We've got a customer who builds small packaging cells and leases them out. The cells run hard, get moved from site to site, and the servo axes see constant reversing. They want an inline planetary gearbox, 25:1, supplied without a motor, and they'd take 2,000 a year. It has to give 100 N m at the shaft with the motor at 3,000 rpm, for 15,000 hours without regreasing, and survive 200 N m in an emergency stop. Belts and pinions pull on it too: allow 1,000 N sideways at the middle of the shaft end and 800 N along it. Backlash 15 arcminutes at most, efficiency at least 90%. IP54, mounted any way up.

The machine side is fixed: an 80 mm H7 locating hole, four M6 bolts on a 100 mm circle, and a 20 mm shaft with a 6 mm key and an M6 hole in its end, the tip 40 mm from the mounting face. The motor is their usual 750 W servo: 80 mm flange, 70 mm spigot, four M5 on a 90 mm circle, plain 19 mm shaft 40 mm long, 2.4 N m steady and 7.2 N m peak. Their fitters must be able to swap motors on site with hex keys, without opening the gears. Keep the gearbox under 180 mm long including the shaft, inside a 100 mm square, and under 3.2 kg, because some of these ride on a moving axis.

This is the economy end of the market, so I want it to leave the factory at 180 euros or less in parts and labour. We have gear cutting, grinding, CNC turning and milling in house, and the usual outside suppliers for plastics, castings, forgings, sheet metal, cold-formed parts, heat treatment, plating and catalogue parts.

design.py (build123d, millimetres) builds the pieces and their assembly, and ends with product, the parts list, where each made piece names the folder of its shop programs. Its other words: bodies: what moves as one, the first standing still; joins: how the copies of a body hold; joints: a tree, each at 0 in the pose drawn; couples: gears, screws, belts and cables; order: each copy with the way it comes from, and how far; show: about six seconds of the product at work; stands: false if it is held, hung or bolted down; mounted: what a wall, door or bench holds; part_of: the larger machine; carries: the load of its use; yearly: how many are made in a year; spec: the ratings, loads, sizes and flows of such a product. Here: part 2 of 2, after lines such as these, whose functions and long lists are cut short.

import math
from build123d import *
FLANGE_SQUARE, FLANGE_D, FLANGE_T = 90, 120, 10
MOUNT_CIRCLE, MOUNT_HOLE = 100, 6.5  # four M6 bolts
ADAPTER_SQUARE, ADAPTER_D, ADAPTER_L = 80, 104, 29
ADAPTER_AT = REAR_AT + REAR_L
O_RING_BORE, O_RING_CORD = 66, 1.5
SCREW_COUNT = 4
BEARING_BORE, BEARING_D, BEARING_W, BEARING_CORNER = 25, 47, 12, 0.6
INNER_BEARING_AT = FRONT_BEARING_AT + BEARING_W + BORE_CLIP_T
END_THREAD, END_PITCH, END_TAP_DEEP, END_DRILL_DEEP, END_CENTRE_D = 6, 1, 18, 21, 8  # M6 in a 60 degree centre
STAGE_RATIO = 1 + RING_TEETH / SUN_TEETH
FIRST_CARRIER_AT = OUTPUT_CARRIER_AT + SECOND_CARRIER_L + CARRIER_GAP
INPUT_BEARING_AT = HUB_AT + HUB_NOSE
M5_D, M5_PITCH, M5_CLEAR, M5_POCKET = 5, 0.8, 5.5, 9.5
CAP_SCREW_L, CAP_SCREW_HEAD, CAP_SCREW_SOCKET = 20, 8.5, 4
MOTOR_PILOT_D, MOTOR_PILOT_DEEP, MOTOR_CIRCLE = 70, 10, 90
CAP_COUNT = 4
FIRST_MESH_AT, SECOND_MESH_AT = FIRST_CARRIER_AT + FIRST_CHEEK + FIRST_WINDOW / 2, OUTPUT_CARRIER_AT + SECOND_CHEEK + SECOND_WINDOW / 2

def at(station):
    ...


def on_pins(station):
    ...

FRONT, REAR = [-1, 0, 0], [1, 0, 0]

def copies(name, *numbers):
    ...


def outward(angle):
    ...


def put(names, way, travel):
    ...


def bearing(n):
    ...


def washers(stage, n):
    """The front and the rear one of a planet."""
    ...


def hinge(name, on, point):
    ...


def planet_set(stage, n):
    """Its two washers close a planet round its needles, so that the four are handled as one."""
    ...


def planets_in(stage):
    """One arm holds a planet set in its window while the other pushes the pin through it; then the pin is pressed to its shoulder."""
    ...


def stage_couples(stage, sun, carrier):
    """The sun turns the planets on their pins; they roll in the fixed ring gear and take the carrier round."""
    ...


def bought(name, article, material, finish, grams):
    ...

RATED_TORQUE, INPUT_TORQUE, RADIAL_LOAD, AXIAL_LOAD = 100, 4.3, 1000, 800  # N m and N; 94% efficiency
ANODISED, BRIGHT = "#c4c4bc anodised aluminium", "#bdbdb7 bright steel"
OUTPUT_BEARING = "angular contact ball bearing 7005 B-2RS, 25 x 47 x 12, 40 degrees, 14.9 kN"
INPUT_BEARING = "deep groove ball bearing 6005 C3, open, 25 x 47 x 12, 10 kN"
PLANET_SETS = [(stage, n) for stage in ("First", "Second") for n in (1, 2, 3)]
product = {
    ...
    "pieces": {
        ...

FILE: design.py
        **bought("Bearing balls", OUTPUT_BEARING, "steel balls in a polyamide cage", "bright steel", 16),
        **bought("Bearing seal", OUTPUT_BEARING, "rubber NBR", "black rubber", 1),
        **bought("Input bearing outer ring", INPUT_BEARING, "bearing steel", "ground steel", 40),
        **bought("Input bearing inner ring", INPUT_BEARING, "bearing steel", "ground steel", 25),
        **bought("Input bearing balls", INPUT_BEARING, "steel balls in a steel cage", "bright steel", 13),
        **bought("First needle cage", "needle roller bearing, cage assembly K 12 x 15 x 9, 4.4 kN", "bearing steel", "bright steel", 2.7),
        **bought("Second needle cage", "needle roller bearing, cage assembly K 12 x 17 x 13, 9.6 kN", "bearing steel", "bright steel", 4.9),
        **bought("Shim", "shim ring 25 x 35 x 0.5, steel, DIN 988", "steel strip, cold rolled", "steel", 1.85),
        **bought("Shaft circlip", "shaft circlip DIN 471 25 x 1.2, groove 23.9 x 1.3", "spring steel", "blackened spring steel", 1.84),
        **bought("Collar circlip", "shaft circlip DIN 471 22 x 1.2, groove 21 x 1.3", "spring steel", "blackened spring steel", 1.535),
        **bought("Bore circlip", "bore circlip DIN 472 47 x 1.75, groove 49.5 x 1.85", "spring steel", "blackened spring steel", 6.48),
        **bought("Lip seal", "rotary shaft seal 30 x 47 x 7, type A, fkm", "rubber", "black rubber", 15.8),
        **bought("Key", "parallel key DIN6885 A 6 x 6 x 28, steel C45", "steel C45", BRIGHT, 7.55),
        **bought("Ring pin", "slotted spring pin ISO 8752 3 x 20, heavy duty, 6.32 kN", "spring steel", "oiled spring steel", 0.662),
        "O-ring": {"bought": f"ORING {O_RING_BORE}x{O_RING_CORD}"},
        "Adapter screw": {"bought": f"ISO4762 M{M5_D}x{CAP_SCREW_L}"},
        "Clamp screw": {"bought": f"ISO4762 M{M5_D}x{CAP_SCREW_L}"},
    },
    # Balls and needle cages go round at about half speed; each is counted to a neighbour
    "bodies": {
        "housing": ["Front cover-1"],
        "output": ["Output shaft-1", "Key-1", "Bearing spacer-1", "Shim-1", "Shaft circlip-1", *copies("Bearing inner ring", 1, 2), *copies("Second pin", 1, 2, 3)],
        "first carrier": ["First carrier-1", "Second sun-1", *copies("First pin", 1, 2, 3)],
        "input": ["Input hub-1", "First sun-1", "Input bearing inner ring-1", "Shaft circlip-2", "Clamp collar-1", "Clamp screw-1", "Collar circlip-1"],
        **{f"{stage.lower()} planet {n}": [f"{stage} planet-{n}", f"{stage} needle cage-{n}", *washers(stage, n)] for stage, n in PLANET_SETS},
    },
    # The ring screws and the adapter screws are also locked with medium-strength threadlocker
    "joins": [
        ["Key-1", "Output shaft-1", "press"],
        ["Ring gear-1", "Front cover-1", "press"],
        *[[pin, piece, "press"] for pin in copies("Ring pin", 1, 2, 3, 4) for piece in ("Front cover-1", "Ring gear-1")],
        *[[f"Bearing {ring} ring-{n}", seat, "press"] for ring, seat in (("outer", "Front cover-1"), ("inner", "Output shaft-1")) for n in (1, 2)],
        ["Input bearing outer ring-1", "Rear cover-1", "press"],
        ["Input bearing inner ring-1", "Input hub-1", "press"],
        *[[washer, f"{stage} planet-{n}", "press"] for stage, n in PLANET_SETS for washer in washers(stage, n)],
        *[[f"{stage} pin-{n}", carrier, "press"] for stage, carrier in (("First", "First carrier-1"), ("Second", "Output shaft-1")) for n in (1, 2, 3)],
        ["Second sun-1", "First carrier-1", "press"],
        ["First sun-1", "Input hub-1", "press"],
        ["Lip seal-1", "Rear cover-1", "press"],
        ["Clamp collar-1", "Input hub-1", "clamp"],
        ["Shaft circlip-1", "Output shaft-1", "snap"],
        ["Shaft circlip-2", "Input hub-1", "snap"],
        ["Collar circlip-1", "Input hub-1", "snap"],
        ["Bore circlip-1", "Front cover-1", "snap"],
        ["Bore circlip-2", "Rear cover-1", "snap"],
        *[[cap, "Motor adapter-1", "press"] for cap in copies("Cap", 1, 2, 3, 4)],
    ],
    "joints": [
        hinge("input", "housing", at(INPUT_BEARING_AT + BEARING_W / 2).position),
        hinge("first carrier", "housing", at(FIRST_CARRIER_AT).position),
        hinge("output", "housing", at(INNER_BEARING_AT).position),
        *[hinge(f"first planet {n}", "first carrier", place.position) for n, place in enumerate(on_pins(FIRST_MESH_AT), 1)],
        *[hinge(f"second planet {n}", "output", place.position) for n, place in enumerate(on_pins(SECOND_MESH_AT), 1)],
    ],
    # All three planets of a stage mesh with the ring gear and share the load; only the first is named
    "couples": [*stage_couples("First", "input", "first carrier"), *stage_couples("Second", "first carrier", "output")],
    "order": [
        *[planet_set(stage, n) for stage, n in PLANET_SETS],
        {"group": "output stage", "steps": [{"put": ["Output shaft-1"]}, *planets_in("Second")]},
        {"group": "first stage", "steps": [{"put": ["First carrier-1"]}, put("Second sun-1", FRONT, 15), *planets_in("First")]},
        {"group": "input shaft", "steps": [{"put": ["Input hub-1"]}, put("First sun-1", FRONT, 25),
                                           put([f"Input bearing {part}-1" for part in ("outer ring", "inner ring", "balls")], FRONT, 35), put("Shaft circlip-2", FRONT, 20)]},
        {"group": "input end", "steps": [{"put": ["Rear cover-1"]}, put("@input shaft", REAR, 45), put("Bore circlip-2", REAR, 35),
                                         put("Lip seal-1", REAR, 30), put("O-ring-2", FRONT, 30)]},
        {"put": ["Front cover-1"]},
        put("Bore circlip-1", REAR, 20),
        put(bearing(2), REAR, 20),
        put("@output stage", REAR, 75),
        put("Bearing spacer-1", FRONT, 60),  # down the journal, with the shaft pointing up
        put(bearing(1), FRONT, 60),
        put("Shim-1", FRONT, 45),
        put("Shaft circlip-1", FRONT, 45),
        put("O-ring-1", REAR, 45),
        put(copies("Ring pin", 1, 2, 3, 4), REAR, 45),
        put("Ring gear-1", REAR, 45),
        *[put(f"Ring screw-{k + 1}", outward(90 * k), 15) for k in range(SCREW_COUNT)],
        put("@first stage", REAR, 55),
        put("@input end", REAR, 30),
        *[put(f"Ring screw-{k + 1 + SCREW_COUNT}", outward(90 * k), 15) for k in range(SCREW_COUNT)],
        put("Clamp collar-1", REAR, 20),
        put("Collar circlip-1", REAR, 10),
        put("Clamp screw-1", outward(90), 35),
        put("Motor adapter-1", REAR, 25),
        put(copies("Adapter screw", 1, 2, 3, 4), REAR, 45),
        *[put(f"Cap-{k + 1}", outward(90 * k), 12) for k in range(CAP_COUNT)],
        put("Key-1", outward(0), 10),
    ],
    "show": [{"move": {"input": 360 * STAGE_RATIO**2}, "seconds": 6, "steady": True}],
    "carries": [{"on": ["Output shaft-1"], "newtons": RADIAL_LOAD}],
    "stands": False,
    "mounted": ["Front cover-1"],
    "part_of": "servo axis",
    "spec": {
        "size": [ADAPTER_AT + ADAPTER_L, FLANGE_SQUARE, FLANGE_SQUARE],
        "grams": 2900,
        "mates": [["Front cover-1", f"PCD {MOUNT_CIRCLE}"], ["Motor adapter-1", f"PCD {MOTOR_CIRCLE}"], ["Output shaft-1", f"M{END_THREAD}"]],
        "ip": 54,
        "loads": [{"joint": "output", "newton_metres": 2 * RATED_TORQUE},  # an emergency stop
                  {"on": "Output shaft-1", "newtons": AXIAL_LOAD, "way": REAR, "at": list(at(0).position)}],
        # "rated" is the reducer's own limit at its input; a 750 W servo gives 2.4 N m steadily and 7.2 N m at its peak
        "work": [{"drive": "input", "by": "motor", "out": "output", "travel": 360 / STAGE_RATIO**2, "newtons": 1000 * RATED_TORQUE, "rated": 1000 * INPUT_TORQUE}],
    },
}
